Subject: Pneumatic slide table for our assembly cells

We build small assembly cells and need a compact pneumatic slide table: a flat unit, driven by air, that carries grippers and fixtures 30 mm forward and back. We expect to take 1,200 a year.

It must push with at least 400 N and pull back with 300 N at 5 bar, after friction. The heaviest tooling is 9 kg, centred on the table, at 200 mm/s. Light grippers of 1 kg run at up to 500 mm/s. The tooling must run without sideways or vertical play. The slide lies flat and need not hold its place without air.

Retracted, it may take up 135 mm along the travel, 135 mm across and 70 mm in height, and weigh up to 2.5 kg.

It has to fit what we already have:
- Machine plate: two M8 screws from below, 44 mm apart, or M6 screws from above. Two 7 mm centring sleeves, 55 mm apart, lie on a line 39 mm to one side; the first is 8 mm ahead of the first screw.
- Tooling on top: four M6 at 50 mm along by 64 mm across, two 6 mm pins 64 mm apart.
- Tooling in front: four M6 at 44 mm across by 20 mm high, two 6 mm pins 24 mm apart.
- M5 hose fittings, all on one side.
- Our M20 x 1.5 shock absorbers, where a cell needs a shorter forward stroke.
- Round 4 mm position switches.

The air is dry, filtered to 5 micrometres, at 1.5 to 7 bar; the unit must pass a 10.5 bar proof test. Our own valves throttle the exhaust and dump the air in an emergency. The cells are indoors and dry.

The maker is a machine shop for pneumatic components. Any dies or moulds must also serve other strokes of the same size, and assembly is by hand.

---

Directions: x is the travel, y the height above the mounting face, z the distance across from the middle. Sizes are in mm.

**1. What the slide has to survive**

- Drive: 400 N out and 300 N back at 5 bar, after friction. I allow about 10% for seals and guide, so I need roughly 445 N and 335 N in theory.
- Stopping: the moving parts will weigh about 1.1 kg. With 9 kg at 200 mm/s that is ½ × 10.1 × 0.2² = 0.20 J. With 1 kg at 500 mm/s it is ½ × 2.1 × 0.5² = 0.26 J. I design both end stops for 0.3 J.
- An absorber beside the table: full air force acting off centre. This loads the guide far more than the weight of 9 kg of tooling does.

**2. Two small cylinders to stay under 70 mm**

One 32 mm bore gives 804 mm² × 0.5 MPa = 402 N, with nothing left for friction. The next standard bore, 40 mm, would add 15 mm to the height and bring it to 75 mm. Two 20 mm bores give only 314 N.

Two 25 mm bores give 982 mm² and 491 N. With 12 mm rods the return area is 756 mm² and the pull 378 N. The bores lie 40 mm apart in a body 31.5 mm high, and the table top comes to 60 mm.

**3. A guide without play, separate from the rods**

The rods could carry the table, but they run with 0.05 mm clearance in their bearings, and the tooling would show it. A recirculating ball guide needs return passages beside its loaded rows, which a 30 mm stroke does not need.

I choose crossed rollers between ground vee rails. Four set screws press one outer rail inwards and squeeze each roller by 0.002 mm.

Retracted, the rails lie side by side, so at full stroke they overlap by their length less the stroke, and a cage has to fit in there: 96 − 30 = 66 mm. A bought cage of 63 mm with seven 6 mm rollers fits, with 3 mm to spare. The rails are tool steel O1, hardened and ground in house, because the centre one needs holes that let the machine's mounting screws through.

With the table against an absorber at 7 bar, the moment across the guide is 687 N × 61 mm = 42 N·m, and another 687 N × 29.5 mm = 20 N·m pitches the table. I estimate 1,500 MPa at the end roller, and 2,150 MPa in a 0.3 J stop, against 4,000 allowed.

**4. Rods that push but do not steer**

Two cylinders and a preloaded guide bolted rigidly together would fight over their alignment. Each rod therefore clamps a thrust ring and a flanged bush, and the end plate floats between them. The 10.5 mm bush in an 11 mm hole can move 0.25 mm each way. The bush is 0.15 mm longer than the plate's 8 mm web, so the rod screw never grips the plate.

The price is 0.15 mm of play along the travel when the table stands at full stroke on its internal stops. Against the return stop or an absorber, air pressure takes it up.

**5. Stopping at both ends**

Forward, a urethane washer on each rod meets the rod cover after 30 mm. The air force then stays inside each cylinder; the table's momentum comes in through the end plate and the rod screws. How far the washers sink under 687 N and 0.3 J is still to be worked out; it must stay below the 3 mm that the cages have to spare.

Backward, one urethane pad in the end plate meets the body between the bores. It sits at y = 20, close to the rods' line at y = 16, so the air force hardly tilts the table there. At 1,670 N/mm (estimated), 529 N sinks it 0.3 mm, and 0.3 J on top brings that to 1.0 mm. The plate has 2.5 mm to the body and 2.0 mm to the guide's end screws, and the pistons have 3.3 mm to their caps.

**6. Room for the absorber**

In front of the table it would take the tooling face, so it goes on the side, in a bracket on the body facing a block on the table. That costs width and causes the larger moment in section 3.

The bracket's foot lies in a slot 18 mm wide and 1.5 mm deep, because the absorber stands 29.5 mm above the middle of the bracket's screws and would twist it round. The stop must be an absorber or a urethane-tipped bolt, which I estimate keeps the blow to 1.6 kN. Bare steel is not allowed.

**7. Air from one side**

Both M5 ports are on the bracket's side, at x = 10 and 69.5. A 4.2 mm cross drilling under each feeds both bores, and a pressed 5 mm ball shuts its far end. The front port opens into a ramped groove, so that the piston seals pass no sharp edge on the way in.

The thinnest cylinder wall under pressure is the 2.0 mm above that groove. At proof pressure the stress is about 1.05 × 13.5 / 2.0 = 7 MPa, which is low for 6063-T6, with a yield strength of about 170 MPa. Each cap presses on its circlip with 1.05 × 491 = 515 N, which puts 10 MPa on the groove's 50 mm² flank.

The unit has no cables. The magnet in the piston farther from the ports works switches in two grooves on that side.

**8. Making it at 1,200 a year**

- Body and table: extruded 6063-T6, then machined and hard anodised. Other strokes are cut from the same profiles, so the dies are shared. The body profile carries the rail's rib and the switch grooves.
- End plate, stop block, bracket: milled from 6061-T6 flat bar and anodised.
- Rails: milled soft, hardened, then ground. Each vee has a relief at its root for the wheel.
- Rods, thrust rings, bushes, end screws: turned from stainless 303.
- Pistons, magnet holders, caps, covers: turned from 6061-T6. Seal supports, which are also the rod bearings, are brass.
- Rod bumpers and return damper: moulded TPU, usable for every stroke.
- Bought: roller cages, seals, wear rings, magnets, circlips, screws, dowels, balls.

**9. Assembly and service**

1. Press balls and dowels into the body.
2. Build each piston on its rod and push it in from the front. Fit the cover, seal support and circlip, then the rear cap and its circlip. Test for leaks.
3. Screw down the centre rail and fit its end screws.
4. Press the table's dowels in and screw the outer rails into it, leaving the one beside the set screws loose. Set the table on, feed in the cages from the rear and fit the last end screws.
5. Take out the play with the set screws and lock that rail.
6. Fit thrust rings, end plate with damper and its two screws, then bushes and rod screws. Tighten the rod screws with the slide extended, holding the rods by their flats.
7. Fit the stop block. Push the bracket's arm forward until its foot bears on both flanks of the slot, and screw it down.

With the end plate off, the pistons and all front seals come out forwards, and the guide's setting is not disturbed.

**10. Check against the brief**

- Stroke 30 mm: met.
- Push 400 N, pull 300 N: 491 N and 378 N before friction; friction to be tested.
- 9 kg at 200 mm/s: 0.20 J is within the return stop's 0.3 J, which allows up to 240 mm/s; the forward washers await their sum (section 5); how hard tall tooling jolts the guide is to be tested.
- 1 kg at 500 mm/s: 0.26 J is within the return stop's 0.3 J, and forward depends on the same sum; the speed through M5 fittings is to be tested.
- No sideways or vertical play: preloaded by design, to be tested. The 0.15 mm along the travel at full stroke remains.
- Envelope of 135 × 135 × 70: met, at 119.5 along, 121 across with the bracket, and 60 high. The absorber itself comes on top and may reach past 135 along; its length, and whether the limit covers it, I must ask the buyer.
- 2.5 kg: met by calculation. The first estimate was 1.8 kg; the pieces add up to about 2.0 kg.
- 1.5 to 7 bar and 10.5 bar proof: 7 MPa in the wall and 10 MPa on the circlip grooves are low against 170; starting at 1.5 bar and leakage are to be tested.
- Machine plate, tooling, fittings, absorber thread and switches: met, with M8 44 apart, sleeves 55 apart and 39 to one side, M6 at 50 × 64 on top and 44 × 20 in front, pins 64 and 24 apart, M5 ports, an M20 × 1.5 thread and 4.2 mm switch grooves. The front fitting has 8.1 mm from its axis to the bracket. The switching distance is to be tested.
- Dry indoor use: met. The oiled rails would rust in a wet cell.
- Shared tooling, hand assembly: met. The preload depends on the fitter's care, so a torque for the set screws has to be fixed before release.

The gaps at the end plate and the stop block close with the full air force, so the cell has to guard them.

design.py (build123d, millimetres) builds the pieces and their assembly, and ends with product, the parts list, where each made piece names the folder of its shop programs. Its other words: bodies: what moves as one, the first standing still; joins: how the copies of a body hold; joints: a tree, each at 0 in the pose drawn; flexible: thin and springy; stops: copies that meet at the end of a range; couples: gears, screws, belts and cables; order: each copy with the way it comes from, and how far; show: about six seconds of the product at work; stands: false if it is held, hung or bolted down; mounted: what a wall, door or bench holds; planet: wheels on a carrier; carries: the load of its use; yearly: how many are made in a year; spec: the ratings, loads, sizes and flows of such a product; drives: what moves each axis; tools: tool points with their payload. Part 1 of 2:

FILE: design.py
"""Twin-bore pneumatic slide table: 25 mm bores, 30 mm stroke, crossed roller guide."""
import math

from build123d import *


STROKE = 30
PITCH = {4: 0.7, 5: 0.8, 6: 1.0, 8: 1.25, 20: 1.5}  # ISO metric threads; M20 is fine
CLEARANCE = {4: 4.5, 5: 5.5, 6: 6.6}  # ISO 273 medium
HEAD = {4: (7, 3), 5: (8.5, 4), 6: (10, 5)}  # ISO 4762: head diameter and key
BREAK = 0.3  # broken edges and mouths
FIT = 0.05  # comes off each shaft or spigot that runs or is piloted
REAM_RUN = 0.6  # a drill runs this far past its reamer

# Body
BODY_L, BODY_W, BODY_H = 100, 90, 31.5
STRIP_W, STRIP_DEPTH = 26, 0.5  # relief between the two mounting lands
MOUNT_XS, MOUNT_THREAD, MOUNT_DEPTH, MOUNT_MOUTH = (17, 61), 8, 12, 8.8  # M8 from below
ACCESS_D, ACCESS_FLOOR = 11, 24  # the same holes take M6 screws from above
SLEEVE_XS, SLEEVE_Z, SLEEVE_D, SLEEVE_DEPTH, SLEEVE_MOUTH = (25, 80), 39, 7, 5, 7.3  # H7 seats for 7 mm centring sleeves
PORT_XS, PORT_THREAD, PORT_DEPTH, PORT_MOUTH = (10, 69.5), 5, 7, 6.2  # M5 air ports: rear extends, front retracts
PASSAGE_D = 4.2  # cross drilling under each port, through both bores
PLUG_D, PLUG_HOLE, PLUG_DEPTH, PLUG_SINK = 5, 4.93, 8, 4  # ball pressed into its far mouth
BORE, BORE_Y, BORE_PITCH = 25, 16, 40
SEAT_D, REAR_SEAT, FRONT_SEAT = 26, 4, 21  # from each end; wider than the bore, so that seals pass the circlip grooves unsqueezed
LEAD_ANGLE = 30  # cone from seat to bore: leads the seals in and stops the caps
LEAD_L = (SEAT_D - BORE) / 2 / math.tan(math.radians(LEAD_ANGLE))
PORT_RELIEF_D, PORT_RELIEF_ANGLE = 27, 14  # the front port opens into a ramped groove, so that the piston seal passes its edges untouched
PORT_RELIEF_L = (PORT_RELIEF_D - BORE) / 2 / math.tan(math.radians(PORT_RELIEF_ANGLE))
CLIP_GROOVE_D, CLIP_GROOVE_W, CLIP_T = 27.2, 1.3, 1.2  # DIN 472 for a 26 bore
REAR_CLIP, FRONT_CLIP = 1.8, 10  # from each end to the flank on which the circlip bears
SWITCH_D, SWITCH_SLIT, SWITCH_SINK, SWITCH_PITCH = 4.2, 3, 3, 14  # C-slots for 4 mm round switches
RIB_W = 29  # carries the centre rail

# Crossed roller guide
# On an adjuster at 7 bar the end roller bears 790 N (1500 MPa); a stop of 0.3 J on its urethane tip gives 1600 N (2150 MPa, of 4000 allowed).
RAIL_X, RAIL_Y, RAIL_H, RAIL_L = 2.5, 34.5, 11.5, 96  # retracted, all three rails lie side by side
CENTRE_RAIL_W, OUTER_RAIL_W, RAIL_GAP = 30, 13, 1.5
CENTRE_SCREW_XS, CENTRE_DOWEL_XS = (29, 47, 73, 91), (38, 82)  # from the body's rear; the table's access holes pass over each screw
RAIL_THREAD, RAIL_SCREW_L, RAIL_SCREW_PITCH, RAIL_SCREW_BACK = 4, 16, 24, 4
RAIL_SINK_D, CENTRE_SINK, CENTRE_SINK_R, OUTER_SINK = 8, 4.4, 0.5, 6.5  # counterbores of the rail screws
ROLLER_D, ROLLER_L, ROLLER_PITCH, ROLLERS = 6, 5.8, 8.5, 7  # size 6 cage, bought with its rollers captive
ROLLER_PRELOAD = 0.002  # by which the set screws squeeze each roller
VEE_DEPTH = (ROLLER_D - ROLLER_PRELOAD) / math.sqrt(2) - RAIL_GAP / 2  # 90 degree raceway, from the rail's face
RELIEF_W, RELIEF_DEPTH = 1, 3.7  # run-out for the grinding wheel
VEE_LEAD_D, VEE_LEAD_OUT = 9, 1  # a countersink beyond each end flares the vee for the cage
ROLLER_Y, ROLLER_Z = RAIL_Y + RAIL_H / 2, (CENTRE_RAIL_W + RAIL_GAP) / 2
OUTER_RAIL_Z = ROLLER_Z + RAIL_GAP / 2
END_THREAD, END_SCREW_L, END_HEAD_D, END_HEAD_H, END_SCREW_IN = 4, 6, 15, 2, 7
END_KEY, END_SOCKET, END_PILOT, END_NECK_D, END_NECK_L, END_TIP = 2.5, 1.5, 1.6, 3.1, 1.1, 0.5  # hex socket and thread run-out
END_CONE_D = 4.4  # a 45 degree cone under the head backs the socket, and lies free in the rail's countersink
END_CONE_L = (END_CONE_D - END_NECK_D) / 2
END_PLAIN_L = END_CONE_L + END_NECK_L  # from the head to the thread
END_ROOM_D = 16  # clears the heads in rib and table
CENTRE_END_Z, OUTER_END_Z = CENTRE_RAIL_W / 2 - END_SCREW_IN, OUTER_RAIL_Z + END_SCREW_IN
CAGE_L, CAGE_H, CAGE_T, CAGE_RIDGE, CAGE_PLAY, POCKET_PLAY = 63, 10.5, 1.2, 3.3, 0.3, 0.1  # 3 shorter than its room at full stroke
POCKETS = [((i - (ROLLERS - 1) / 2) * ROLLER_PITCH, (-1) ** i) for i in range(ROLLERS)]  # x and lean; the end rollers lean against the adjuster's moment
CAGE_X = RAIL_X + RAIL_L / 2  # middle of the cages, retracted
PRELOAD_GAP, PRELOAD_L, PRELOAD_TAPPED = 0.5, 8, 10  # set screws behind the lower rail
DOWEL_D, DOWEL_L, DOWEL_TIGHT, DOWEL_SLIP, DOWEL_DEPTH, DOWEL_ROOM = 4, 12, 3.97, 4.07, 6, 7  # ISO 2338 m6

# Table
TABLE_L, TABLE_W, TABLE_H = 102, 88, 28
TABLE_X, TABLE_Y = 0.5, 32
ROOF_RELIEF = 2.5  # clears the centre rail and its end screws
TOOL_THREAD, TOOL_DEPTH, TOOL_PIN_D, TOOL_PIN_DEPTH = 6, 9, 6, 6  # tool faces: four M6 and two 6 H7 each
TABLE_TOOL_PITCH = (50, 64)  # along and across
OUTER_SCREW_XS = [(RAIL_L - 3 * RAIL_SCREW_PITCH) / 2 + i * RAIL_SCREW_PITCH for i in range(4)]  # from the rail's rear
OUTER_SCREW_Z = OUTER_RAIL_Z + OUTER_RAIL_W - RAIL_SCREW_BACK
END_ROOM = RAIL_X - TABLE_X + 0.5  # depth of the rooms for the end screws' heads

# End plate
PLATE_T, PLATE_H, PLATE_W = 17, 56.5, 88
PLATE_X, PLATE_Y = TABLE_X + TABLE_L, TABLE_Y + TABLE_H - PLATE_H
PLATE_CHAMFER, PLATE_ROUND = 0.5, 1.5
PLATE_THREAD, PLATE_SCREW_L, PLATE_SINK_D, PLATE_SINK = 6, 20, 11, 7
PLATE_SCREW_Y, PLATE_SCREW_PITCH, PLATE_DOWEL_Y, PLATE_DOWEL_PITCH = 49, 70, 53.5, 20
PLATE_TOOL_Y, PLATE_TOOL_PITCH, PLATE_PIN_PITCH = 40, (20, 44), 24
BUSH_HOLE, BUSH_SINK_D, BUSH_SINK = 11, 16, 9  # the rods' bushes float in these, so that bores and guide cannot bind
BUSH_MOUTH = 11.8  # a chamfer on the counterbore's floor clears the R0.4 corner under the bush's flange, wherever it floats
# The return damper is an oblong pad of 95 Shore A, 289 mm2 and about 1670 N/mm: at 7 bar it sinks 0.3, and 1.0 of the 2.5 gap with 0.3 J on top.
DAMPER_Y, DAMPER_W, DAMPER_PITCH = 20, 13, 12  # it lands between the bores; a stem stands under each round end
DAMPER_ROOM_W, DAMPER_ROOM, DAMPER_HOLE, DAMPER_SINK_D, DAMPER_SINK = 16, 2, 4.1, 8, 12  # room to bulge behind, room for the barbs in front
DAMPER_NECK_D, DAMPER_PLAY, BARB_D, BARB_TIP_D, BARB_L = 4, 0.2, 5, 3.2, 2.5
DAMPER_L, DAMPER_NECK_L = DAMPER_ROOM + PLATE_X - BODY_L, PLATE_T - DAMPER_ROOM - DAMPER_SINK + DAMPER_PLAY
DAMPER_YS = [DAMPER_Y + DAMPER_PITCH / 2, DAMPER_Y - DAMPER_PITCH / 2]

# Stop block and adjuster bracket
SIDE_THREAD, SIDE_SCREW_PITCH, SIDE_SINK_D = 5, 17.5, 10.5
SIDE_SCREW_L, BLOCK_GRIP, BRACKET_GRIP = 30, 21.5, 22.5  # one screw length serves both
STOP_Y = 45.5  # line on which block and adjuster meet
BLOCK_X, BLOCK_L, BLOCK_W, BLOCK_H, BLOCK_CHAMFER = 28, 32.5, 27, 27.5, 0.4
BRACKET_X, BRACKET_L, BRACKET_H, BRACKET_ROUND, BRACKET_SINK_MOUTH = 86.5, 59, 32.5, 1, 11.5
# The bracket's foot is let into the body's side. What the screws' friction leaves of a 1.6 kN stop bears on the slot's flanks: 180 MPa, of 275 allowed in bearing.
SLOT_W, SLOT_DEPTH = 18, 1.5
SLOT_PLAY = 0.2  # comes off the bracket: room for two milled widths and both anodic coats
BRACKET_T, BRACKET_Z = SLOT_W - SLOT_PLAY, BODY_W / 2 - SLOT_DEPTH
FOOT_L, FOOT_CHAMFER = 31, 0.2  # beyond the foot the bracket clears the table
ADJUSTER_THREAD, ADJUSTER_Z, ADJUSTER_MOUTH = 20, 17.5, 22.5  # M20 x 1.5 for a shock absorber or a urethane-tipped bolt

# Pistons and rods
ROD_D, ROD_L = 12, 65
ROD_NOSE_D, ROD_NOSE_L, ROD_LEAD_L = 10.5, 9.5, 2.5  # the flats lie on a nose that is thinner than the rod seal's lip; a cone leads the lip up
ROD_STUD, ROD_STUD_L, ROD_STUD_THREAD, STUD_TIP = 8, 17.5, 10, 0.8
STUD_PILOT_D, STUD_PILOT_L = 8.5, 6  # plain shank through the magnet holder; it centres the piston
ROD_THREAD, ROD_SCREW_L, ROD_TAPPED, ROD_FLATS, ROD_FLAT_L = 6, 20, 10.5, 9, 9
PISTON_D, PISTON_L, PISTON_BOSS_D, PISTON_BOSS_L, PISTON_FLATS = 24.5, 22.5, 20, 4, 17
PISTON_PILOT_L, PISTON_TAPPED = 5.5, 17.5
PISTON_GROOVE_D, PISTON_GROOVE_AT, PISTON_GROOVE_W = 19, 12, 2.5  # for a slim double-acting pneumatic seal, 25 x 19 x 2.1
PISTON_SEAL_BORE, PISTON_SEAL_D, PISTON_SEAL_W, PISTON_SEAL_WAIST = 18.8, 25.5, 2.1, 1  # as it is sold
WEAR_GROOVE_D, WEAR_GROOVE_AT, WEAR_GROOVE_W, WEAR_RING_W, WEAR_RING_GAP = 22, 5.5, 4.2, 4, 1  # the wear ring keeps the lands 0.2 off the bore
MAGNET_D, MAGNET_BORE, MAGNET_T, MAGNET_PLAY = 24, 16, 5, 0.25
HOLDER_D, HOLDER_T, HOLDER_HOLE = 24.5, 2.5, 8.6
BUMPER_D, BUMPER_T, BUMPER_GRIP = 18, 4, 0.3
RING_D, RING_T, RING_RECESS = 16, 5, 3.5  # the recess pilots on the rod's nose, past the ring's centre of mass
BUSH_D, BUSH_FLOAT, BUSH_FLANGE_D, BUSH_FLANGE_T = 10.5, 0.15, 15, 2
BUSH_L = PLATE_T - BUSH_SINK + BUSH_FLOAT  # the rod screw clamps bush and thrust ring, and leaves the plate just free to slide between them
ROD_X = PLATE_X - RING_T + RING_RECESS - ROD_L  # the rod's shoulder
PISTON_X = ROD_X - HOLDER_T - PISTON_L

# Caps, covers and their seals
CAP_D, PILOT_D, CAP_PLAY = 25.9, 24.9, 0.1  # the flanges end CAP_PLAY before their seats do, so that the circlips go in
CAP_L, CAP_DISH_D, CAP_DISH = 4.7, 12, 1.5
COVER_SEAL, COVER_GROOVE_D, COVER_GROOVE_W = (22, 1.5), 22.6, 2  # O-ring, bore and cord; it seals in the 25 bore
CAP_GROOVE_AT, COVER_GROOVE_AT = 1.9, 5
CAP_X, SUPPORT_FRONT_X = REAR_CLIP + CLIP_T, BODY_L - FRONT_CLIP - CLIP_T  # as the air presses them on their circlips
COVER_X = ROD_X + BUMPER_T + STROKE  # the bumper meets the cover's nose at full stroke
COVER_NOSE_D, COVER_NOSE_L, COVER_BORE = 22, 3.5, 12.2
ROD_SEAL_D, ROD_SEAL_L, ROD_SEAL_ROOM, ROD_SEAL_LIP = 18, 4, 5.5, 0.3
SUPPORT_T, SUPPORT_SPIGOT_L = 5, 1.3
COVER_L = SUPPORT_FRONT_X - SUPPORT_T - COVER_X
CAP_FLANGE_L, COVER_FLANGE_AT = REAR_SEAT - CAP_X - CAP_PLAY, BODY_L - FRONT_SEAT - COVER_X + CAP_PLAY

SIDES = (1, -1)
BORE_ZS = [side * BORE_PITCH / 2 for side in SIDES]
ON_BASE, BELOW = (Align.CENTER, Align.CENTER, Align.MIN), (Align.CENTER, Align.CENTER, Align.MAX)


def facing(way, *points):
    """Places for holes that enter a face which looks that way."""
    return Locations(*[Plane(origin=point, z_dir=way) for point in points])


def tapped_depth(size, engaged):
    """A thread runs two pitches past its screw's tip."""
    return engaged + 2 * PITCH[size]


CENTRE_TAPPED = tapped_depth(RAIL_THREAD, RAIL_SCREW_L - RAIL_H + CENTRE_SINK)
BLOCK_TAPPED = tapped_depth(SIDE_THREAD, SIDE_SCREW_L - BLOCK_GRIP)
BRACKET_TAPPED = tapped_depth(SIDE_THREAD, SIDE_SCREW_L - BRACKET_GRIP)
PLATE_TAPPED = tapped_depth(PLATE_THREAD, PLATE_SCREW_L - PLATE_T + PLATE_SINK)
END_TAPPED = tapped_depth(END_THREAD, END_SCREW_L)


def pilot_depth(size, depth):
    """A tap drill runs two pitches past its thread."""
    return depth + 2 * PITCH[size]


def tap_drill(size):
    return round(size - PITCH[size] + 0.01, 1)


def ream_drill(d):
    return round(d - 0.2, 1)


def plain_hole(d, depth, mouth=None):
    """A hole with a 45 degree lead-in."""
    lead = (mouth - d) / 2 if mouth else BREAK
    Hole(d / 2, depth)
    Cone(d / 2, d / 2 + lead, lead, align=BELOW, mode=Mode.SUBTRACT)


def reamed_hole(d, depth, mouth=None):
    plain_hole(d, depth, mouth)
    Hole(ream_drill(d) / 2, depth + REAM_RUN)


def tapped_hole(size, depth, mouth=None):
    plain_hole(size, depth, mouth)
    Hole(tap_drill(size) / 2, pilot_depth(size, depth))


def screw_hole(size, sink_d, sink, depth, mouth=None):
    plain_hole(sink_d, sink, mouth)
    Hole(CLEARANCE[size] / 2, depth)


def half_section(points):
    """A turned piece's section from (radius, z) corners."""
    with BuildSketch(Plane.XZ) as section:
        with BuildLine():
            Polyline(*points, close=True)
        make_face()
    return section.sketch


def raceway(face_z, way):
    """The section of a vee and its relief, cut from a rail's face in the direction way."""
    half = [(VEE_DEPTH, 0), (RELIEF_W / 2, VEE_DEPTH - RELIEF_W / 2), (RELIEF_W / 2, RELIEF_DEPTH)]
    corners = half + [(-y, z) for y, z in reversed(half)]
    with BuildSketch(Plane.YZ) as section:
        with BuildLine():
            Polyline(*[(RAIL_H / 2 + y, face_z + way * z) for y, z in corners], close=True)
        make_face()
    return section.sketch


def cut_raceway(face_z, way):
    """The vee along a rail, flared at both ends."""
    extrude(raceway(face_z, way), RAIL_L, dir=(1, 0, 0), mode=Mode.SUBTRACT)
    with facing((0, 0, -way), *[(x, RAIL_H / 2, face_z) for x in (-VEE_LEAD_OUT, RAIL_L + VEE_LEAD_OUT)]):
        Cone(0, VEE_LEAD_D / 2, VEE_LEAD_D / 2, align=BELOW, mode=Mode.SUBTRACT)


def body_section(stock=0.0):
    """The body's extruded outline; stock lies on the lands and on the rib."""
    with BuildSketch(Plane.YZ) as section:
        with Locations((-stock, 0)):
            Rectangle(BODY_H + stock, BODY_W, align=(Align.MIN, Align.CENTER))
        chamfer(section.vertices().group_by(Axis.X)[0], BREAK + stock)
        chamfer(section.vertices().group_by(Axis.X)[-1], BREAK)
        with Locations((BODY_H, 0)):
            Rectangle(RAIL_Y + stock - BODY_H, RIB_W, align=(Align.MIN, Align.CENTER))
        with Locations((STRIP_DEPTH, 0)):
            Rectangle(BODY_H, STRIP_W, align=(Align.MAX, Align.CENTER), mode=Mode.SUBTRACT)
        with Locations(*[(BORE_Y + side * SWITCH_PITCH / 2, SWITCH_SINK - BODY_W / 2) for side in SIDES]):
            Circle(SWITCH_D / 2, mode=Mode.SUBTRACT)
            Rectangle(SWITCH_SLIT, SWITCH_SINK, align=(Align.CENTER, Align.MAX), mode=Mode.SUBTRACT)
    return section.sketch


def make_body():
    """Origin: the middle of the mounting face's rear edge."""
    top = BODY_W / 2
    with BuildPart() as body:
        extrude(body_section(), BODY_L)
        # Cylinders, with the seats and circlip grooves of their caps
        for end, way, seat, clip in ((0, -1, REAR_SEAT, REAR_CLIP), (BODY_L, 1, FRONT_SEAT, FRONT_CLIP)):
            with facing((way, 0, 0), *[(end, BORE_Y, z) for z in BORE_ZS]):
                Hole(BORE / 2, BODY_L)
                plain_hole(SEAT_D, seat)
            with facing((-way, 0, 0), *[(end - way * seat, BORE_Y, z) for z in BORE_ZS]):
                Cone(SEAT_D / 2, BORE / 2, LEAD_L, align=ON_BASE, mode=Mode.SUBTRACT)
            with facing((way, 0, 0), *[(end - way * clip, BORE_Y, z) for z in BORE_ZS]):
                Cylinder(CLIP_GROOVE_D / 2, CLIP_GROOVE_W, align=BELOW, mode=Mode.SUBTRACT)
        # Ports, the front one's relief, cross drillings and plug seats
        for way in SIDES:
            with facing((way, 0, 0), *[(PORT_XS[1], BORE_Y, z) for z in BORE_ZS]):
                Cone(PORT_RELIEF_D / 2, BORE / 2, PORT_RELIEF_L, align=ON_BASE, mode=Mode.SUBTRACT)
        with facing((0, 0, 1), *[(x, BORE_Y, top) for x in PORT_XS]):
            plain_hole(PORT_THREAD, PORT_DEPTH, PORT_MOUTH)
            Hole(PASSAGE_D / 2, BODY_W)
        with facing((0, 0, -1), *[(x, BORE_Y, -top) for x in PORT_XS]):
            reamed_hole(PLUG_HOLE, PLUG_DEPTH)
        # Mounting face
        with facing((0, -1, 0), *[(x, STRIP_DEPTH, 0) for x in MOUNT_XS]):
            plain_hole(MOUNT_THREAD, MOUNT_DEPTH, MOUNT_MOUTH)
            Hole(tap_drill(MOUNT_THREAD) / 2, RAIL_Y)
        with facing((0, -1, 0), *[(x, 0, SLEEVE_Z) for x in SLEEVE_XS]):
            reamed_hole(SLEEVE_D, SLEEVE_DEPTH, SLEEVE_MOUTH)
        # Rail seat
        with facing((0, 1, 0), *[(x, RAIL_Y, 0) for x in MOUNT_XS]):
            plain_hole(ACCESS_D, RAIL_Y - ACCESS_FLOOR)
        with facing((0, 1, 0), *[(x, RAIL_Y, 0) for x in CENTRE_SCREW_XS]):
            tapped_hole(RAIL_THREAD, CENTRE_TAPPED)
        with facing((0, 1, 0), *[(x, RAIL_Y, 0) for x in CENTRE_DOWEL_XS]):
            reamed_hole(DOWEL_TIGHT, DOWEL_DEPTH)
        with facing((1, 0, 0), *[(BODY_L, ROLLER_Y, side * CENTRE_END_Z) for side in SIDES]):
            Hole(END_ROOM_D / 2, END_ROOM)
        # Bracket seat
        with Locations((BRACKET_X, BODY_H / 2, top)):
            Box(SLOT_W, BODY_H, SLOT_DEPTH, align=BELOW, mode=Mode.SUBTRACT)
        with facing((0, 0, 1), *[(BRACKET_X, BORE_Y + side * SIDE_SCREW_PITCH / 2, BRACKET_Z) for side in SIDES]):
            tapped_hole(SIDE_THREAD, BRACKET_TAPPED)
    return body.part


def table_section(stock=0.0):
    """The table's extruded outline; stock lies on its top and round the rail seats."""
    seat, wall = RAIL_Y + RAIL_H - TABLE_Y, OUTER_RAIL_Z + OUTER_RAIL_W
    with BuildSketch(Plane.YZ) as section:
        Rectangle(TABLE_H + stock, TABLE_W, align=(Align.MIN, Align.CENTER))
        chamfer(section.vertices().group_by(Axis.X)[-1], BREAK + stock)
        chamfer(section.vertices().group_by(Axis.X)[0], BREAK)
        with Locations((0, -PRELOAD_GAP / 2)):
            Rectangle(seat - stock, 2 * (wall - stock) + PRELOAD_GAP, align=(Align.MIN, Align.CENTER), mode=Mode.SUBTRACT)
        Rectangle(seat + ROOF_RELIEF, 2 * OUTER_RAIL_Z, align=(Align.MIN, Align.CENTER), mode=Mode.SUBTRACT)
    return section.sketch


def make_table():
    """Origin: the middle of the lower rear edge."""
    rail_xs = [RAIL_X - TABLE_X + x for x in OUTER_SCREW_XS]
    along, across = TABLE_TOOL_PITCH
    preload_wall = TABLE_W / 2 - OUTER_RAIL_Z - OUTER_RAIL_W - PRELOAD_GAP
    with BuildPart() as table:
        extrude(table_section(), TABLE_L)
        # Top: rail screws, access to the mounting screws, tool face
        with facing((0, 1, 0), *[(x, TABLE_H, side * OUTER_SCREW_Z) for x in rail_xs for side in SIDES]):
            screw_hole(RAIL_THREAD, RAIL_SINK_D, OUTER_SINK, TABLE_Y + TABLE_H - RAIL_Y - RAIL_H)
        with facing((0, 1, 0), *[(x - TABLE_X, TABLE_H, 0) for x in MOUNT_XS]):
            plain_hole(ACCESS_D, TABLE_H)
        with facing((0, 1, 0), *[((TABLE_L + end * along) / 2, TABLE_H, side * across / 2) for end in SIDES for side in SIDES]):
            tapped_hole(TOOL_THREAD, TOOL_DEPTH)
        with facing((0, 1, 0), *[(TABLE_L / 2, TABLE_H, side * across / 2) for side in SIDES]):
            reamed_hole(TOOL_PIN_D, TOOL_PIN_DEPTH)
        # Stop block seat
        with facing((0, 0, 1), *[(BLOCK_X - TABLE_X + end * SIDE_SCREW_PITCH / 2, STOP_Y - TABLE_Y, TABLE_W / 2) for end in SIDES]):
            tapped_hole(SIDE_THREAD, BLOCK_TAPPED)
        with facing((0, 0, 1), (BLOCK_X - TABLE_X, STOP_Y - TABLE_Y, TABLE_W / 2)):
            reamed_hole(DOWEL_TIGHT, DOWEL_DEPTH)
        # Preload screws
        with facing((0, 0, -1), *[(x, ROLLER_Y - TABLE_Y, -TABLE_W / 2) for x in rail_xs]):
            plain_hole(CLEARANCE[RAIL_THREAD], preload_wall - PRELOAD_TAPPED)
            Hole(RAIL_THREAD / 2, preload_wall)
        # Rooms for the end screws
        with facing((-1, 0, 0), *[(0, ROLLER_Y - TABLE_Y, side * OUTER_END_Z) for side in SIDES]):
            Hole(END_ROOM_D / 2, END_ROOM)
        # End plate seat
        with facing((1, 0, 0), *[(TABLE_L, PLATE_SCREW_Y - TABLE_Y, side * PLATE_SCREW_PITCH / 2) for side in SIDES]):
            tapped_hole(PLATE_THREAD, PLATE_TAPPED)
        with facing((1, 0, 0), *[(TABLE_L, PLATE_DOWEL_Y - TABLE_Y, side * PLATE_DOWEL_PITCH / 2) for side in SIDES]):
            reamed_hole(DOWEL_TIGHT, DOWEL_DEPTH)
    return table.part


def make_end_plate():
    """Origin: the middle of the inner face's lower edge."""
    high, across = PLATE_TOOL_PITCH
    with BuildPart() as plate:
        with BuildSketch() as side_view:
            Rectangle(PLATE_T, PLATE_H, align=Align.MIN)
            chamfer(side_view.vertices().group_by(Axis.Y)[-1], PLATE_CHAMFER)
            fillet(side_view.vertices().group_by(Axis.Y)[0], PLATE_ROUND)
        extrude(amount=PLATE_W / 2, both=True)
        with BuildSketch(Plane.XZ) as top_view:
            Rectangle(PLATE_T, PLATE_W, align=(Align.MIN, Align.CENTER))
            chamfer(top_view.vertices(), PLATE_CHAMFER)
        extrude(amount=-PLATE_H, mode=Mode.INTERSECT)
        # Front: rod bushes, table screws, tool face
        with facing((1, 0, 0), *[(PLATE_T, BORE_Y - PLATE_Y, z) for z in BORE_ZS]):
            plain_hole(BUSH_SINK_D, BUSH_SINK)
        with facing((1, 0, 0), *[(PLATE_T - BUSH_SINK, BORE_Y - PLATE_Y, z) for z in BORE_ZS]):
            plain_hole(BUSH_HOLE, PLATE_T, BUSH_MOUTH)
        with facing((1, 0, 0), *[(PLATE_T, PLATE_SCREW_Y - PLATE_Y, side * PLATE_SCREW_PITCH / 2) for side in SIDES]):
            screw_hole(PLATE_THREAD, PLATE_SINK_D, PLATE_SINK, PLATE_T)
        with facing((1, 0, 0), *[(PLATE_T, PLATE_TOOL_Y - PLATE_Y + row * high / 2, side * across / 2) for row in SIDES for side in SIDES]):
            tapped_hole(TOOL_THREAD, TOOL_DEPTH)
        with facing((1, 0, 0), *[(PLATE_T, PLATE_TOOL_Y - PLATE_Y, side * PLATE_PIN_PITCH / 2) for side in SIDES]):
            reamed_hole(TOOL_PIN_D, TOOL_PIN_DEPTH)
        # Back: dowels; through the middle: the damper
        with facing((-1, 0, 0), *[(0, PLATE_DOWEL_Y - PLATE_Y, side * PLATE_DOWEL_PITCH / 2) for side in SIDES]):
            reamed_hole(DOWEL_SLIP, DOWEL_ROOM)
        with BuildSketch(Plane.YZ):
            with Locations((DAMPER_Y - PLATE_Y, 0)):
                SlotCenterToCenter(DAMPER_PITCH, DAMPER_ROOM_W)
        extrude(amount=DAMPER_ROOM, mode=Mode.SUBTRACT)
        with facing((-1, 0, 0), *[(DAMPER_ROOM, y - PLATE_Y, 0) for y in DAMPER_YS]):
            plain_hole(DAMPER_HOLE, PLATE_T)
        with facing((1, 0, 0), *[(PLATE_T, y - PLATE_Y, 0) for y in DAMPER_YS]):
            plain_hole(DAMPER_SINK_D, DAMPER_SINK)
    return plate.part


def make_stop_block():
    """Origin: the middle of the face that sits on the table."""
    with BuildPart() as block:
        with BuildSketch() as plan:
            Rectangle(BLOCK_L, BLOCK_W)
            chamfer(plan.vertices(), BLOCK_CHAMFER)
        extrude(amount=BLOCK_H)
        chamfer(block.edges().group_by(Axis.Z)[0] + block.edges().group_by(Axis.Z)[-1], BLOCK_CHAMFER)
        with Locations(*[(end * SIDE_SCREW_PITCH / 2, 0, BLOCK_H) for end in SIDES]):
            CounterBoreHole(CLEARANCE[SIDE_THREAD] / 2, SIDE_SINK_D / 2, BLOCK_H - BLOCK_GRIP)
        with facing((0, 0, -1), (0, 0, 0)):
            reamed_hole(DOWEL_SLIP, DOWEL_ROOM)
    return block.part


def make_bracket():
    """Origin: the middle of the foot's edge that lies flush with the mounting face."""
    with BuildPart() as bracket:
        Box(BRACKET_T, BRACKET_L, BRACKET_H, align=(Align.CENTER, Align.MIN, Align.MIN))
        fillet(bracket.edges().filter_by(Axis.Z) + bracket.edges().filter_by(Axis.Y).group_by(Axis.Z)[-1], BRACKET_ROUND)
        with BuildSketch(Plane.XZ) as foot:
            Rectangle(BRACKET_T, BRACKET_H, align=(Align.CENTER, Align.MIN))
            chamfer(foot.vertices().group_by(Axis.Y)[0], FOOT_CHAMFER)
        extrude(amount=-BRACKET_L, mode=Mode.INTERSECT)
        with Locations((0, FOOT_L, 0)):
            Box(SLOT_W, BRACKET_L, SLOT_DEPTH, align=(Align.CENTER, Align.MIN, Align.MIN), mode=Mode.SUBTRACT)
        with Locations(*[(0, BORE_Y + side * SIDE_SCREW_PITCH / 2, BRACKET_H) for side in SIDES]):
            screw_hole(SIDE_THREAD, SIDE_SINK_D, BRACKET_H - BRACKET_GRIP, BRACKET_H, BRACKET_SINK_MOUTH)
        for way in SIDES:
            with facing((way, 0, 0), (way * BRACKET_T / 2, STOP_Y, ADJUSTER_Z)):
                plain_hole(ADJUSTER_THREAD, BRACKET_T, ADJUSTER_MOUTH)
    return bracket.part


def make_centre_rail():
    """Origin: the middle of the lower rear edge."""
    with BuildPart() as rail:
        with BuildSketch(Plane.YZ) as section:
            Rectangle(RAIL_H, CENTRE_RAIL_W, align=(Align.MIN, Align.CENTER))
            chamfer(section.vertices(), BREAK)
        extrude(amount=RAIL_L)
        for side in SIDES:
            cut_raceway(side * CENTRE_RAIL_W / 2, -side)
        with facing((0, 1, 0), *[(x - RAIL_X, RAIL_H, 0) for x in CENTRE_SCREW_XS]):
            screw_hole(RAIL_THREAD, RAIL_SINK_D, CENTRE_SINK, RAIL_H)
        corners = rail.edges().filter_by(GeomType.CIRCLE).filter_by(lambda edge: math.isclose(edge.radius, RAIL_SINK_D / 2))
        fillet(corners.group_by(Axis.Y)[0], CENTRE_SINK_R)  # against cracks in the quench
        with facing((0, 1, 0), *[(x - RAIL_X, RAIL_H, 0) for x in MOUNT_XS]):
            plain_hole(ACCESS_D, RAIL_H)
        with facing((0, -1, 0), *[(x - RAIL_X, 0, 0) for x in CENTRE_DOWEL_XS]):
            plain_hole(DOWEL_SLIP, RAIL_H)
        with facing((1, 0, 0), *[(RAIL_L, RAIL_H / 2, side * CENTRE_END_Z) for side in SIDES]):
            tapped_hole(END_THREAD, END_TAPPED)
    return rail.part


def make_outer_rail():
    """Origin: the lower rear corner of the grooved face; the rail lies toward +Z. Both ends are tapped, so that it serves either side."""
    with BuildPart() as rail:
        with BuildSketch(Plane.YZ) as section:
            Rectangle(RAIL_H, OUTER_RAIL_W, align=Align.MIN)
            chamfer(section.vertices().group_by(Axis.Y)[0] + section.vertices().group_by(Axis.Y)[-1].sort_by(Axis.X)[-1:], BREAK)
        extrude(amount=RAIL_L)
        cut_raceway(0, 1)
        with facing((0, 1, 0), *[(x, RAIL_H, OUTER_RAIL_W - RAIL_SCREW_BACK) for x in OUTER_SCREW_XS]):
            plain_hole(RAIL_THREAD, RAIL_H)
        for x, way in ((0, -1), (RAIL_L, 1)):
            with facing((way, 0, 0), (x, RAIL_H / 2, END_SCREW_IN)):
                tapped_hole(END_THREAD, END_TAPPED)
    return rail.part


def make_end_screw():
    """A cage stop in one piece. Origin: under the head."""
    r, shank, neck, cone = END_HEAD_D / 2, END_THREAD / 2, END_NECK_D / 2, END_CONE_D / 2
    with BuildPart() as screw:
        revolve(half_section([(0, -END_SCREW_L), (shank - END_TIP, -END_SCREW_L), (shank, END_TIP - END_SCREW_L), (shank, -END_PLAIN_L), (neck, -END_PLAIN_L),
                              (neck, -END_CONE_L), (cone, 0), (r, 0), (r, END_HEAD_H - BREAK), (r - BREAK, END_HEAD_H), (0, END_HEAD_H)]), Axis.Z)
        with Locations((0, 0, END_HEAD_H)):
            Hole(END_KEY / 2, END_PILOT)
        extrude(hex_socket(END_HEAD_H, END_KEY, END_SOCKET), END_SOCKET, mode=Mode.SUBTRACT)
    return screw.part


def make_piston_rod():
    """Origin: the shoulder; the pilot and stud for the piston point to -Z."""
    r, nose, pilot, stud = (ROD_D - FIT) / 2, (ROD_NOSE_D - FIT) / 2, (STUD_PILOT_D - FIT) / 2, ROD_STUD / 2
    with BuildPart() as rod:
        revolve(half_section([(0, -ROD_STUD_L), (stud - STUD_TIP, -ROD_STUD_L), (stud, STUD_TIP - ROD_STUD_L), (stud, -STUD_PILOT_L - BREAK), (pilot, -STUD_PILOT_L),
                              (pilot, 0), (r - BREAK, 0), (r, BREAK), (r, ROD_L - ROD_NOSE_L - ROD_LEAD_L), (nose, ROD_L - ROD_NOSE_L),
                              (nose, ROD_L - BREAK), (nose - BREAK, ROD_L), (0, ROD_L)]), Axis.Z)
        with Locations((0, 0, ROD_L)):
            tapped_hole(ROD_THREAD, ROD_TAPPED)
        with Locations(*[(side * (ROD_FLATS + ROD_D) / 2, 0, ROD_L - ROD_FLAT_L) for side in SIDES]):
            Box(ROD_D, ROD_D, ROD_FLAT_L, align=ON_BASE, mode=Mode.SUBTRACT)
    return rod.part


def ring_groove(outside_d, root_d, start, width):
    return [(outside_d / 2, start), (root_d / 2, start), (root_d / 2, start + width), (outside_d / 2, start + width)]


def make_piston():
    """Origin: the rear face. Boss with flats, grooves for wear ring and seal, spigot for the magnet; the thread is blind, so no air passes it."""
    r, boss, spigot = PISTON_D / 2, PISTON_BOSS_D / 2, (MAGNET_BORE - MAGNET_PLAY) / 2
    shoulder = PISTON_L - MAGNET_T - MAGNET_PLAY
    with BuildPart() as piston:
        revolve(half_section([(0, 0), (boss - BREAK, 0), (boss, BREAK), (boss, PISTON_BOSS_L), (r - BREAK, PISTON_BOSS_L), (r, PISTON_BOSS_L + BREAK),
                              *ring_groove(PISTON_D, WEAR_GROOVE_D, WEAR_GROOVE_AT, WEAR_GROOVE_W), *ring_groove(PISTON_D, PISTON_GROOVE_D, PISTON_GROOVE_AT, PISTON_GROOVE_W),
                              (r, shoulder - BREAK), (r - BREAK, shoulder), (spigot, shoulder), (spigot, PISTON_L - BREAK), (spigot - BREAK, PISTON_L), (0, PISTON_L)]), Axis.Z)
        with Locations((0, 0, PISTON_L)):
            tapped_hole(ROD_STUD, PISTON_TAPPED)
            plain_hole(STUD_PILOT_D, PISTON_PILOT_L)
        with Locations(*[(side * (PISTON_FLATS + PISTON_D) / 2, 0, 0) for side in SIDES]):
            Box(PISTON_D, PISTON_D, PISTON_BOSS_L, align=ON_BASE, mode=Mode.SUBTRACT)
    return piston.part


def make_magnet_holder():
    with BuildPart() as holder:
        Cylinder(HOLDER_D / 2, HOLDER_T, align=ON_BASE)
        chamfer(holder.edges().sort_by(Axis.Z)[-1], BREAK)
        with Locations((0, 0, HOLDER_T)):
            plain_hole(HOLDER_HOLE, HOLDER_T)
    return holder.part


def make_rod_bumper():
    with BuildPart() as bumper:
        Cylinder(BUMPER_D / 2, BUMPER_T, align=ON_BASE)
        Hole((ROD_D - BUMPER_GRIP) / 2)
        fillet(bumper.edges().group_by(Axis.Z)[-1], 0.5)
    return bumper.part


def make_return_damper():
    """Origin: under the pad, which reaches along -X from its room in the end plate to the body; two barbed stems snap through the plate."""
    with BuildPart() as damper:
        with BuildSketch(Plane.YZ):
            SlotCenterToCenter(DAMPER_PITCH, DAMPER_W)
        extrude(amount=-DAMPER_L)
        fillet(damper.edges().group_by(Axis.X)[0], BREAK)
        with facing((1, 0, 0), *[(0, y - DAMPER_Y, 0) for y in DAMPER_YS]):
            Cylinder(DAMPER_NECK_D / 2, DAMPER_NECK_L, align=ON_BASE)
            with Locations((0, 0, DAMPER_NECK_L)):
                Cone(BARB_D / 2, BARB_TIP_D / 2, BARB_L, align=ON_BASE)
    return damper.part


def o_ring_groove(at):
    return ring_groove(PILOT_D, COVER_GROOVE_D, at, COVER_GROOVE_W)


def make_rear_cap():
    """Origin: the outer face, on which the circlip bears. Flange, cone, and a pilot with the O-ring."""
    r, pilot = CAP_D / 2, PILOT_D / 2
    with BuildPart() as cap:
        revolve(half_section([(0, 0), (r, 0), (r, CAP_FLANGE_L), (pilot, CAP_FLANGE_L + LEAD_L), *o_ring_groove(CAP_GROOVE_AT),
                              (pilot, CAP_L - BREAK), (pilot - BREAK, CAP_L), (0, CAP_L)]), Axis.Z)
        Hole(CAP_DISH_D / 2, CAP_DISH)
    return cap.part


def make_rod_cover():
    """Origin: the nose, which the bumper meets; air from the front port flows round it."""
    r, pilot, nose = CAP_D / 2, PILOT_D / 2, COVER_NOSE_D / 2
    with BuildPart() as cover:
        revolve(half_section([(0, 0), (nose - BREAK, 0), (nose, BREAK), (nose, COVER_NOSE_L), (pilot - BREAK, COVER_NOSE_L), (pilot, COVER_NOSE_L + BREAK),
                              *o_ring_groove(COVER_GROOVE_AT), (pilot, COVER_FLANGE_AT - LEAD_L), (r, COVER_FLANGE_AT),
                              (r, COVER_L - BREAK), (r - BREAK, COVER_L), (0, COVER_L)]), Axis.Z)
        with Locations((0, 0, COVER_L)):
            plain_hole(ROD_SEAL_D, ROD_SEAL_ROOM, ROD_SEAL_D + 1)
        with facing((0, 0, -1), (0, 0, 0)):
            plain_hole(COVER_BORE, COVER_L)
    return cover.part


def make_seal_support():
    """Traps the rod seal and is the rod's bearing. Origin: the face that sits on the rod cover."""
    r, spigot = CAP_D / 2, (ROD_SEAL_D - FIT) / 2
    with BuildPart() as support:
        revolve(half_section([(0, -SUPPORT_SPIGOT_L), (spigot - BREAK, -SUPPORT_SPIGOT_L), (spigot, BREAK - SUPPORT_SPIGOT_L), (spigot, 0),
                              (r - BREAK, 0), (r, BREAK), (r, SUPPORT_T), (0, SUPPORT_T)]), Axis.Z)
        for way, z in ((-1, -SUPPORT_SPIGOT_L), (1, SUPPORT_T)):
            with facing((0, 0, way), (0, 0, z)):
                plain_hole(ROD_D, SUPPORT_T + SUPPORT_SPIGOT_L)
    return support.part


def make_thrust_ring():
    """Origin: the face that bears on the end plate; the rod's nose sits in the recess."""
    with BuildPart() as ring:
        Cylinder(RING_D / 2, RING_T, align=ON_BASE)
        chamfer(ring.edges().sort_by(Axis.Z)[-1], BREAK)
        with Locations((0, 0, RING_T)):
            plain_hole(ROD_NOSE_D, RING_RECESS)
            Hole(CLEARANCE[ROD_THREAD] / 2)
    return ring.part


def make_floating_bush():
    """Origin: the flange's outer face, on which the rod screw bears."""
    r, flange, length = BUSH_D / 2, BUSH_FLANGE_D / 2, BUSH_FLANGE_T + BUSH_L
    with BuildPart() as bush:
        revolve(half_section([(0, 0), (flange, 0), (flange, BUSH_FLANGE_T - BREAK), (flange - BREAK, BUSH_FLANGE_T), (r, BUSH_FLANGE_T),
                              (r, length - BREAK), (r - BREAK, length), (0, length)]), Axis.Z)
        Hole(CLEARANCE[ROD_THREAD] / 2)
    return bush.part


# Bought parts

def hex_socket(top, key, depth):
    with BuildSketch(Plane.XY.offset(top - depth)) as socket:
        RegularPolygon(key / 2, 6, major_radius=False)
    return socket.sketch


def make_cap_screw(size, length):
    head, key = HEAD[size]
    with BuildPart() as screw:
        Cylinder(head / 2, size, align=ON_BASE)
        chamfer(screw.edges().sort_by(Axis.Z)[-1], 0.08 * size)
        Cylinder(size / 2, length, align=BELOW)
        chamfer(screw.edges().sort_by(Axis.Z)[0], 0.1 * size)
        extrude(hex_socket(size, key, 0.55 * size), size, mode=Mode.SUBTRACT)
    return screw.part


def make_preload_screw():
    with BuildPart() as screw:
        Cylinder(RAIL_THREAD / 2, PRELOAD_L, align=BELOW)
        chamfer(screw.edges().sort_by(Axis.Z)[0], 0.5)
        extrude(hex_socket(0, 2, 3), 3, mode=Mode.SUBTRACT)
    return screw.part


def make_dowel():
    with BuildPart() as dowel:
        Cylinder(DOWEL_D / 2, DOWEL_L, align=ON_BASE)
        chamfer(dowel.edges().filter_by(GeomType.CIRCLE), 0.4)
    return dowel.part


def make_cage():
    """Each pocket leans with its roller: the bars between the pockets wrap it, and the strip laps both its ends. Origin: the middle."""
    with BuildPart() as cage:
        with BuildSketch(Plane.YZ):
            RegularPolygon((ROLLER_D / 2 - CAGE_PLAY) * math.sqrt(2), 4)
            Rectangle(CAGE_H, 2 * CAGE_RIDGE, mode=Mode.INTERSECT)
            Rectangle(CAGE_H, CAGE_T)
        extrude(amount=CAGE_L / 2, both=True)
        with Locations(*[Location((x, 0, 0), (45 * lean, 0, 0)) for x, lean in POCKETS]):
            Cylinder(ROLLER_D / 2 + POCKET_PLAY, ROLLER_L + 2 * POCKET_PLAY, mode=Mode.SUBTRACT)
    return cage.part


def make_roller():
    with BuildPart() as roller:
        Cylinder(ROLLER_D / 2, ROLLER_L)
        chamfer(roller.edges().filter_by(GeomType.CIRCLE), 0.2)
    return roller.part


def make_passage_plug():
    with BuildPart() as ball:
        Sphere(PLUG_D / 2)
    return ball.part


def make_o_ring(bore, cord):
    with BuildPart() as ring:
        Torus((bore + cord) / 2, cord / 2)
    return ring.part


def make_piston_seal():
    """Two round beads on a thin waist, which gives under a light force; drawn free, into piston and bore."""
    with BuildPart() as seal:
        with BuildSketch(Plane.XZ):
            with Locations(((PISTON_SEAL_BORE + PISTON_SEAL_D) / 4, 0)):
                SlotOverall((PISTON_SEAL_D - PISTON_SEAL_BORE) / 2, PISTON_SEAL_W)
                with GridLocations(0, 2 * PISTON_SEAL_W - PISTON_SEAL_WAIST, 1, 2):
                    Circle(PISTON_SEAL_W - PISTON_SEAL_WAIST, mode=Mode.SUBTRACT)
        revolve(axis=Axis.Z)
    return seal.part


def make_wear_ring():
    """A split ring, as it sits in its groove."""
    with BuildPart() as ring:
        with BuildSketch():
            Circle((BORE - FIT) / 2)
            Circle(WEAR_GROOVE_D / 2, mode=Mode.SUBTRACT)
            Rectangle(BORE, WEAR_RING_GAP, align=(Align.MIN, Align.CENTER), mode=Mode.SUBTRACT)
        extrude(amount=WEAR_RING_W / 2, both=True)
    return ring.part


def make_rod_seal():
    """A U-cup, its lips toward the air at z = 0; they are drawn free, into rod and cover."""
    inner, outer, lip = ROD_D / 2, ROD_SEAL_D / 2, ROD_SEAL_LIP
    with BuildPart() as seal:
        revolve(half_section([(inner - lip, 0), (inner + 0.7, 0), (inner + 1.2, 2), (outer - 1.2, 2), (outer - 0.7, 0), (outer + lip, 0),
                              (outer, 2), (outer, ROD_SEAL_L), (inner, ROD_SEAL_L), (inner, 2)]), Axis.Z)
    return seal.part


def make_magnet():
    with BuildPart() as magnet:
        Cylinder(MAGNET_D / 2, MAGNET_T, align=ON_BASE)
        Hole(MAGNET_BORE / 2)
    return magnet.part


def make_circlip():
    """DIN 472, as it sits in its groove."""
    r, back, tip, lug, gap = CLIP_GROOVE_D / 2, 2.8, 1.4, 2.1, 5
    with BuildPart() as clip:
        with BuildSketch():
            Circle(r)
            with Locations(((back - tip) / 2, 0)):
                Circle(r - (back + tip) / 2, mode=Mode.SUBTRACT)
            with PolarLocations(r - lug - 0.3, 2, -22, 44, endpoint=True):
                Circle(lug)
                Circle(1, mode=Mode.SUBTRACT)
            Rectangle(r, gap, align=(Align.MIN, Align.CENTER), mode=Mode.SUBTRACT)
        extrude(amount=CLIP_T)
    return clip.part


# Places in the product; z is counted from the plane midway between the bores

FORWARD, BACK, UP, DOWN, TO_TOP = (1, 0, 0), (-1, 0, 0), (0, 0, 1), (0, 0, -1), (0, 1, 0)
CAGES = {1: "upper cage", -1: "lower cage"}
ROLLER_SEATS = [(side, CAGE_X + x, lean) for side in SIDES for x, lean in POCKETS]  # side, x, lean
ROLLER_TURN = math.degrees(1 / ROLLER_D)  # degrees for each mm of stroke


def point(x, y, z):
    return [x, y, BODY_W / 2 + z]


def at(x, y, z, way=UP):
    """The place of a piece whose own Z points that way."""
    turn = {UP: (0, 0, 0), DOWN: (0, 180, 0), FORWARD: (0, 90, 0), BACK: (0, -90, 0), TO_TOP: (-90, 0, 0)}[way]
    return Location(point(x, y, z), turn)


def in_bores(x, way=FORWARD):
    return [at(x, BORE_Y, z, way) for z in BORE_ZS]


def copies(name, first, last=None):
    return [f"{name}-{n}" for n in range(first, (last or first) + 1)]

if __name__ == "__main__":
    outer_rail, cage, roller, end_screw, dowel = make_outer_rail(), make_cage(), make_roller(), make_end_screw(), make_dowel()
    rod, piston, holder, magnet, bumper = make_piston_rod(), make_piston(), make_magnet_holder(), make_magnet(), make_rod_bumper()
    cap, cover, support, circlip, rod_seal = make_rear_cap(), make_rod_cover(), make_seal_support(), make_circlip(), make_rod_seal()
    piston_seal, wear_ring, cover_seal, plug = make_piston_seal(), make_wear_ring(), make_o_ring(*COVER_SEAL), make_passage_plug()
    ring, bush, preload_screw = make_thrust_ring(), make_floating_bush(), make_preload_screw()
    side_screw, rail_screw = make_cap_screw(SIDE_THREAD, SIDE_SCREW_L), make_cap_screw(RAIL_THREAD, RAIL_SCREW_L)
    plate_screw, rod_screw = make_cap_screw(PLATE_THREAD, PLATE_SCREW_L), make_cap_screw(ROD_THREAD, ROD_SCREW_L)
    bush_x = PLATE_X + BUSH_L + BUSH_FLANGE_T
    assembly = Compound(children=[
        at(0, 0, 0) * make_body(),  # Body-1
        at(TABLE_X, TABLE_Y, 0) * make_table(),  # Table-1
        at(PLATE_X, PLATE_Y, 0) * make_end_plate(),  # End plate-1
        at(BLOCK_X, STOP_Y, TABLE_W / 2) * make_stop_block(),  # Stop block-1
        at(BRACKET_X, 0, BRACKET_Z) * make_bracket(),  # Bracket-1
        *[at(BLOCK_X + end * SIDE_SCREW_PITCH / 2, STOP_Y, TABLE_W / 2 + BLOCK_GRIP) * side_screw for end in SIDES],  # Side screw
        *[at(BRACKET_X, BORE_Y + side * SIDE_SCREW_PITCH / 2, BRACKET_Z + BRACKET_GRIP) * side_screw for side in SIDES],  # Side screw
        at(RAIL_X, RAIL_Y, 0) * make_centre_rail(),  # Centre rail-1
        at(RAIL_X, RAIL_Y, OUTER_RAIL_Z) * outer_rail,  # Outer rail-1
        at(RAIL_X + RAIL_L, RAIL_Y, -OUTER_RAIL_Z, DOWN) * outer_rail,  # Outer rail-2
        *[at(CAGE_X, ROLLER_Y, side * ROLLER_Z) * cage for side in SIDES],  # Cage
        *[at(x, ROLLER_Y, side * ROLLER_Z) * Rot(45 * lean, 0, 0) * roller for side, x, lean in ROLLER_SEATS],  # Roller
        *[at(x, RAIL_Y + RAIL_H - CENTRE_SINK, 0, TO_TOP) * rail_screw for x in CENTRE_SCREW_XS],  # Rail screw
        *[at(RAIL_X + x, TABLE_Y + TABLE_H - OUTER_SINK, side * OUTER_SCREW_Z, TO_TOP) * rail_screw for side in SIDES for x in OUTER_SCREW_XS],  # Rail screw
        *[at(RAIL_X + RAIL_L, ROLLER_Y, side * CENTRE_END_Z, FORWARD) * end_screw for side in SIDES],  # End screw
        *[at(RAIL_X, ROLLER_Y, side * OUTER_END_Z, BACK) * end_screw for side in SIDES],  # End screw
        *[at(RAIL_X + x, ROLLER_Y, -OUTER_RAIL_Z - OUTER_RAIL_W - PRELOAD_L, DOWN) * preload_screw for x in OUTER_SCREW_XS],  # Preload screw
        *[at(x, RAIL_Y - DOWEL_DEPTH, 0, TO_TOP) * dowel for x in CENTRE_DOWEL_XS],  # Dowel
        at(BLOCK_X, STOP_Y, TABLE_W / 2 - DOWEL_DEPTH) * dowel,  # Dowel-3
        *[at(PLATE_X - DOWEL_DEPTH, PLATE_DOWEL_Y, side * PLATE_DOWEL_PITCH / 2, FORWARD) * dowel for side in SIDES],  # Dowel
        *[place * rod for place in in_bores(ROD_X)],  # Piston rod
        *[place * piston for place in in_bores(PISTON_X)],  # Piston
        *[place * piston_seal for place in in_bores(PISTON_X + PISTON_GROOVE_AT + PISTON_GROOVE_W / 2)],  # Piston seal
        *[place * wear_ring for place in in_bores(PISTON_X + WEAR_GROOVE_AT + WEAR_GROOVE_W / 2)],  # Wear ring
        *[place * magnet for place in in_bores(ROD_X - HOLDER_T - MAGNET_T)],  # Magnet ring
        *[place * holder for place in in_bores(ROD_X - HOLDER_T)],  # Magnet holder
        *[place * bumper for place in in_bores(ROD_X)],  # Rod bumper
        *[place * cover for place in in_bores(COVER_X)],  # Rod cover
        *[place * rod_seal for place in in_bores(COVER_X + COVER_L - SUPPORT_SPIGOT_L - ROD_SEAL_L)],  # Rod seal
        *[place * support for place in in_bores(COVER_X + COVER_L)],  # Seal support
        *[place * cap for place in in_bores(CAP_X)],  # Rear cap
        *[place * cover_seal for place in in_bores(COVER_X + COVER_GROOVE_AT + COVER_GROOVE_W / 2)],  # Cover O-ring
        *[place * cover_seal for place in in_bores(CAP_X + CAP_GROOVE_AT + COVER_GROOVE_W / 2)],  # Cover O-ring
        *[place * circlip for place in in_bores(SUPPORT_FRONT_X) + in_bores(CAP_X, BACK)],  # Circlip
        *[at(x, BORE_Y, PLUG_SINK - BODY_W / 2) * plug for x in PORT_XS],  # Passage plug
        *[place * ring for place in in_bores(PLATE_X, BACK)],  # Thrust ring
        *[place * bush for place in in_bores(bush_x, BACK)],  # Floating bush
        *[place * rod_screw for place in in_bores(bush_x)],  # Rod screw
        *[at(PLATE_X + PLATE_T - PLATE_SINK, PLATE_SCREW_Y, side * PLATE_SCREW_PITCH / 2, FORWARD) * plate_screw for side in SIDES],  # Plate screw
        at(PLATE_X + DAMPER_ROOM, DAMPER_Y, 0) * make_return_damper(),  # Return damper-1
    ])


def put(names, way, travel):
    return {"put": names, "from": list(way), "travel": travel}


def cylinder_steps(n):
    """One bore is filled from the front, then shut at the rear."""
    return [
        {"group": f"piston {n}", "steps": [
            {"put": [f"Piston-{n}"]}, put([f"Piston seal-{n}"], FORWARD, 15), put([f"Wear ring-{n}"], BACK, 15),
            put([f"Magnet ring-{n}"], FORWARD, 10), put([f"Magnet holder-{n}"], FORWARD, 10), put([f"Piston rod-{n}"], FORWARD, 25), put([f"Rod bumper-{n}"], FORWARD, 75)]},
        put([f"@piston {n}"], FORWARD, 100),
        {"group": f"cover {n}", "steps": [
            {"put": [f"Rod cover-{n}"]}, put([f"Cover O-ring-{n}"], BACK, 20), put([f"Rod seal-{n}"], FORWARD, 10), put([f"Seal support-{n}"], FORWARD, 10)]},
        put([f"@cover {n}"], FORWARD, 45), put([f"Circlip-{n}"], FORWARD, 20),
        {"group": f"cap {n}", "steps": [{"put": [f"Rear cap-{n}"]}, put([f"Cover O-ring-{n + 2}"], FORWARD, 10)]},
        put([f"@cap {n}"], BACK, 15), put([f"Circlip-{n + 2}"], BACK, 10),
    ]


def cage_step(n):
    """A cage comes with its rollers, and is fed in from the rear."""
    return put([f"Cage-{n}", *copies("Roller", (n - 1) * ROLLERS + 1, n * ROLLERS)], BACK, 90)


def made(folder, material, finish, **more):
    return {"folder": folder, "material": material, "finish": finish, **more}


def thread(male, size, start, end):
    return [{"male": male, "d": size, "pitch": PITCH[size], "from": [0, 0, start], "to": [0, 0, end]}]


WORKING_BAR, HIGHEST_BAR, PROOF_BAR = 5, 7, 10.5
PISTON_AREA = 2 * math.pi * BORE ** 2 / 4
PAYLOAD_KG = 9
ROLLER_CAGE = f"crossed roller cage, size {ROLLER_D}: {ROLLERS} captive rollers at a pitch of {ROLLER_PITCH}"
SATIN, MATT = "#b4b8b4 anodised aluminium", "#8a8c88 anodised aluminium"

# Supply: filtered air at 1.5 to 7 bar from an outside 5/2 valve with meter-out throttles; an outside dump valve is the emergency stop.
# Rear M5 port, rear cross drilling, both pistons: extends, 491 N at 5 bar. Front port, front cross drilling, both rod sides: retracts, 378 N.
# Nothing on the unit is electric. The lower piston's magnet works the user's 24 V switches in the two C-slots.
# Bumpers and damper take 0.3 J: the throttles hold the full payload to 240 mm/s, and 500 mm/s is for 1.3 kg or less.
# An adjuster in the bracket is a shock absorber or has a urethane tip, which keeps a stop of 0.3 J at 7 bar to 1.6 kN; never bare steel.
# The gaps at the end plate and the stop block close with the pistons' force: the host machine guards them.
product = {
    "name": "Twin-bore pneumatic slide table, 25 x 30",
    "yearly": 1200,
    "pieces": {
        "Body": made("body", "aluminium 6063-T6", SATIN),
        "Table": made("table", "aluminium 6063-T6", SATIN),
        "End plate": made("end_plate", "aluminium 6061-T6", MATT),
        "Stop block": made("stop_block", "aluminium 6061-T6", MATT),
        "Bracket": made("bracket", "aluminium 6061-T6", MATT),
        "Centre rail": made("centre_rail", "tool steel O1", "steel"),
        "Outer rail": made("outer_rail", "tool steel O1", "steel"),
        "End screw": made("end_screw", "stainless steel 303", "stainless steel", threads=thread(True, END_THREAD, -END_SCREW_L, -END_PLAIN_L)),
        "Piston rod": made("piston_rod", "stainless steel 303", "stainless steel", threads=thread(True, ROD_STUD, -ROD_STUD_L, ROD_STUD_THREAD - ROD_STUD_L)),
        "Piston": made("piston", "aluminium 6061-T6", "aluminium", threads=thread(False, ROD_STUD, PISTON_L - PISTON_PILOT_L, PISTON_L - PISTON_TAPPED)),
        "Magnet holder": made("magnet_holder", "aluminium 6061-T6", "aluminium"),
        "Rod bumper": made("rod_bumper", "TPU", "#c98a2b plastic"),
        "Return damper": made("return_damper", "TPU", "black plastic"),
        "Rod cover": made("rod_cover", "aluminium 6061-T6", SATIN),
        "Rear cap": made("rear_cap", "aluminium 6061-T6", SATIN),
        "Seal support": made("seal_support", "brass C360", "nickel"),
        "Thrust ring": made("thrust_ring", "stainless steel 303", "stainless steel"),
        "Floating bush": made("floating_bush", "stainless steel 303", "stainless steel"),
        "Side screw": {"bought": f"ISO4762 M{SIDE_THREAD}x{SIDE_SCREW_L}", "finish": "zinc steel"},
        "Rail screw": {"bought": f"ISO4762 M{RAIL_THREAD}x{RAIL_SCREW_L}", "finish": "zinc steel"},
        "Plate screw": {"bought": f"ISO4762 M{PLATE_THREAD}x{PLATE_SCREW_L}", "finish": "zinc steel"},
        "Rod screw": {"bought": f"ISO4762 M{ROD_THREAD}x{ROD_SCREW_L}", "finish": "zinc steel"},
        "Preload screw": {"bought": f"ISO4026 M{RAIL_THREAD}x{PRELOAD_L}"},
        "Dowel": {"bought": f"ISO2338 {DOWEL_D}x{DOWEL_L}"},
        "Passage plug": {"bought": f"BALL {PLUG_D}"},
        "Cage": {"bought": ROLLER_CAGE, "material": "acetal (POM)", "finish": "white plastic", "grams": 1.4},
        "Roller": {"bought": ROLLER_CAGE, "material": "bearing steel 100Cr6", "finish": "steel", "grams": 1.28},
        "Piston seal": {"bought": f"double-acting pneumatic piston seal {BORE} x {PISTON_GROOVE_D} x {PISTON_SEAL_W}, low-friction profile, NBR",
                        "material": "rubber NBR", "finish": "black rubber", "grams": 0.4},
        "Wear ring": {"bought": f"split piston guide ring {BORE} x {WEAR_GROOVE_D} x {WEAR_RING_W}, acetal", "material": "acetal (POM)", "finish": "white plastic",
                      "grams": 0.6, "flexible": True},
        "Cover O-ring": {"bought": "ORING {}x{}".format(*COVER_SEAL), "material": "rubber NBR"},
        "Rod seal": {"bought": f"pneumatic U-cup rod seal {ROD_D} x {ROD_SEAL_D} x {ROD_SEAL_L}, NBR", "material": "rubber NBR", "finish": "black rubber", "grams": 0.6},
        "Magnet ring": {"bought": f"bonded neodymium ring magnet {MAGNET_D} x {MAGNET_BORE} x {MAGNET_T}, axial", "material": "neodymium", "finish": "dark grey plastic", "grams": 7.5},
        "Circlip": {"bought": f"DIN 472 internal circlip {SEAT_D} x {CLIP_T}", "material": "spring steel", "finish": "blackened steel", "grams": 1.6, "flexible": True},
    },
    "bodies": {
        "frame": ["Body-1"],
        # The rods move with the table but float in its end plate, 0.15 along and 0.25 across
        "table": ["Table-1", "End plate-1", "Stop block-1", "Return damper-1", *copies("Side screw", 1, 2), *copies("Rail screw", 5, 12),
                  *copies("End screw", 3, 4), *copies("Preload screw", 1, 4), *copies("Dowel", 3, 5),
                  *[copy for name in ("Outer rail", "Piston rod", "Piston", "Piston seal", "Wear ring", "Magnet ring", "Magnet holder", "Rod bumper",
                                      "Thrust ring", "Floating bush", "Rod screw", "Plate screw") for copy in copies(name, 1, 2)]],
        "upper cage": ["Cage-1"],
        "lower cage": ["Cage-2"],
        **{f"roller {n}": [f"Roller-{n}"] for n in range(1, len(ROLLER_SEATS) + 1)},
    },
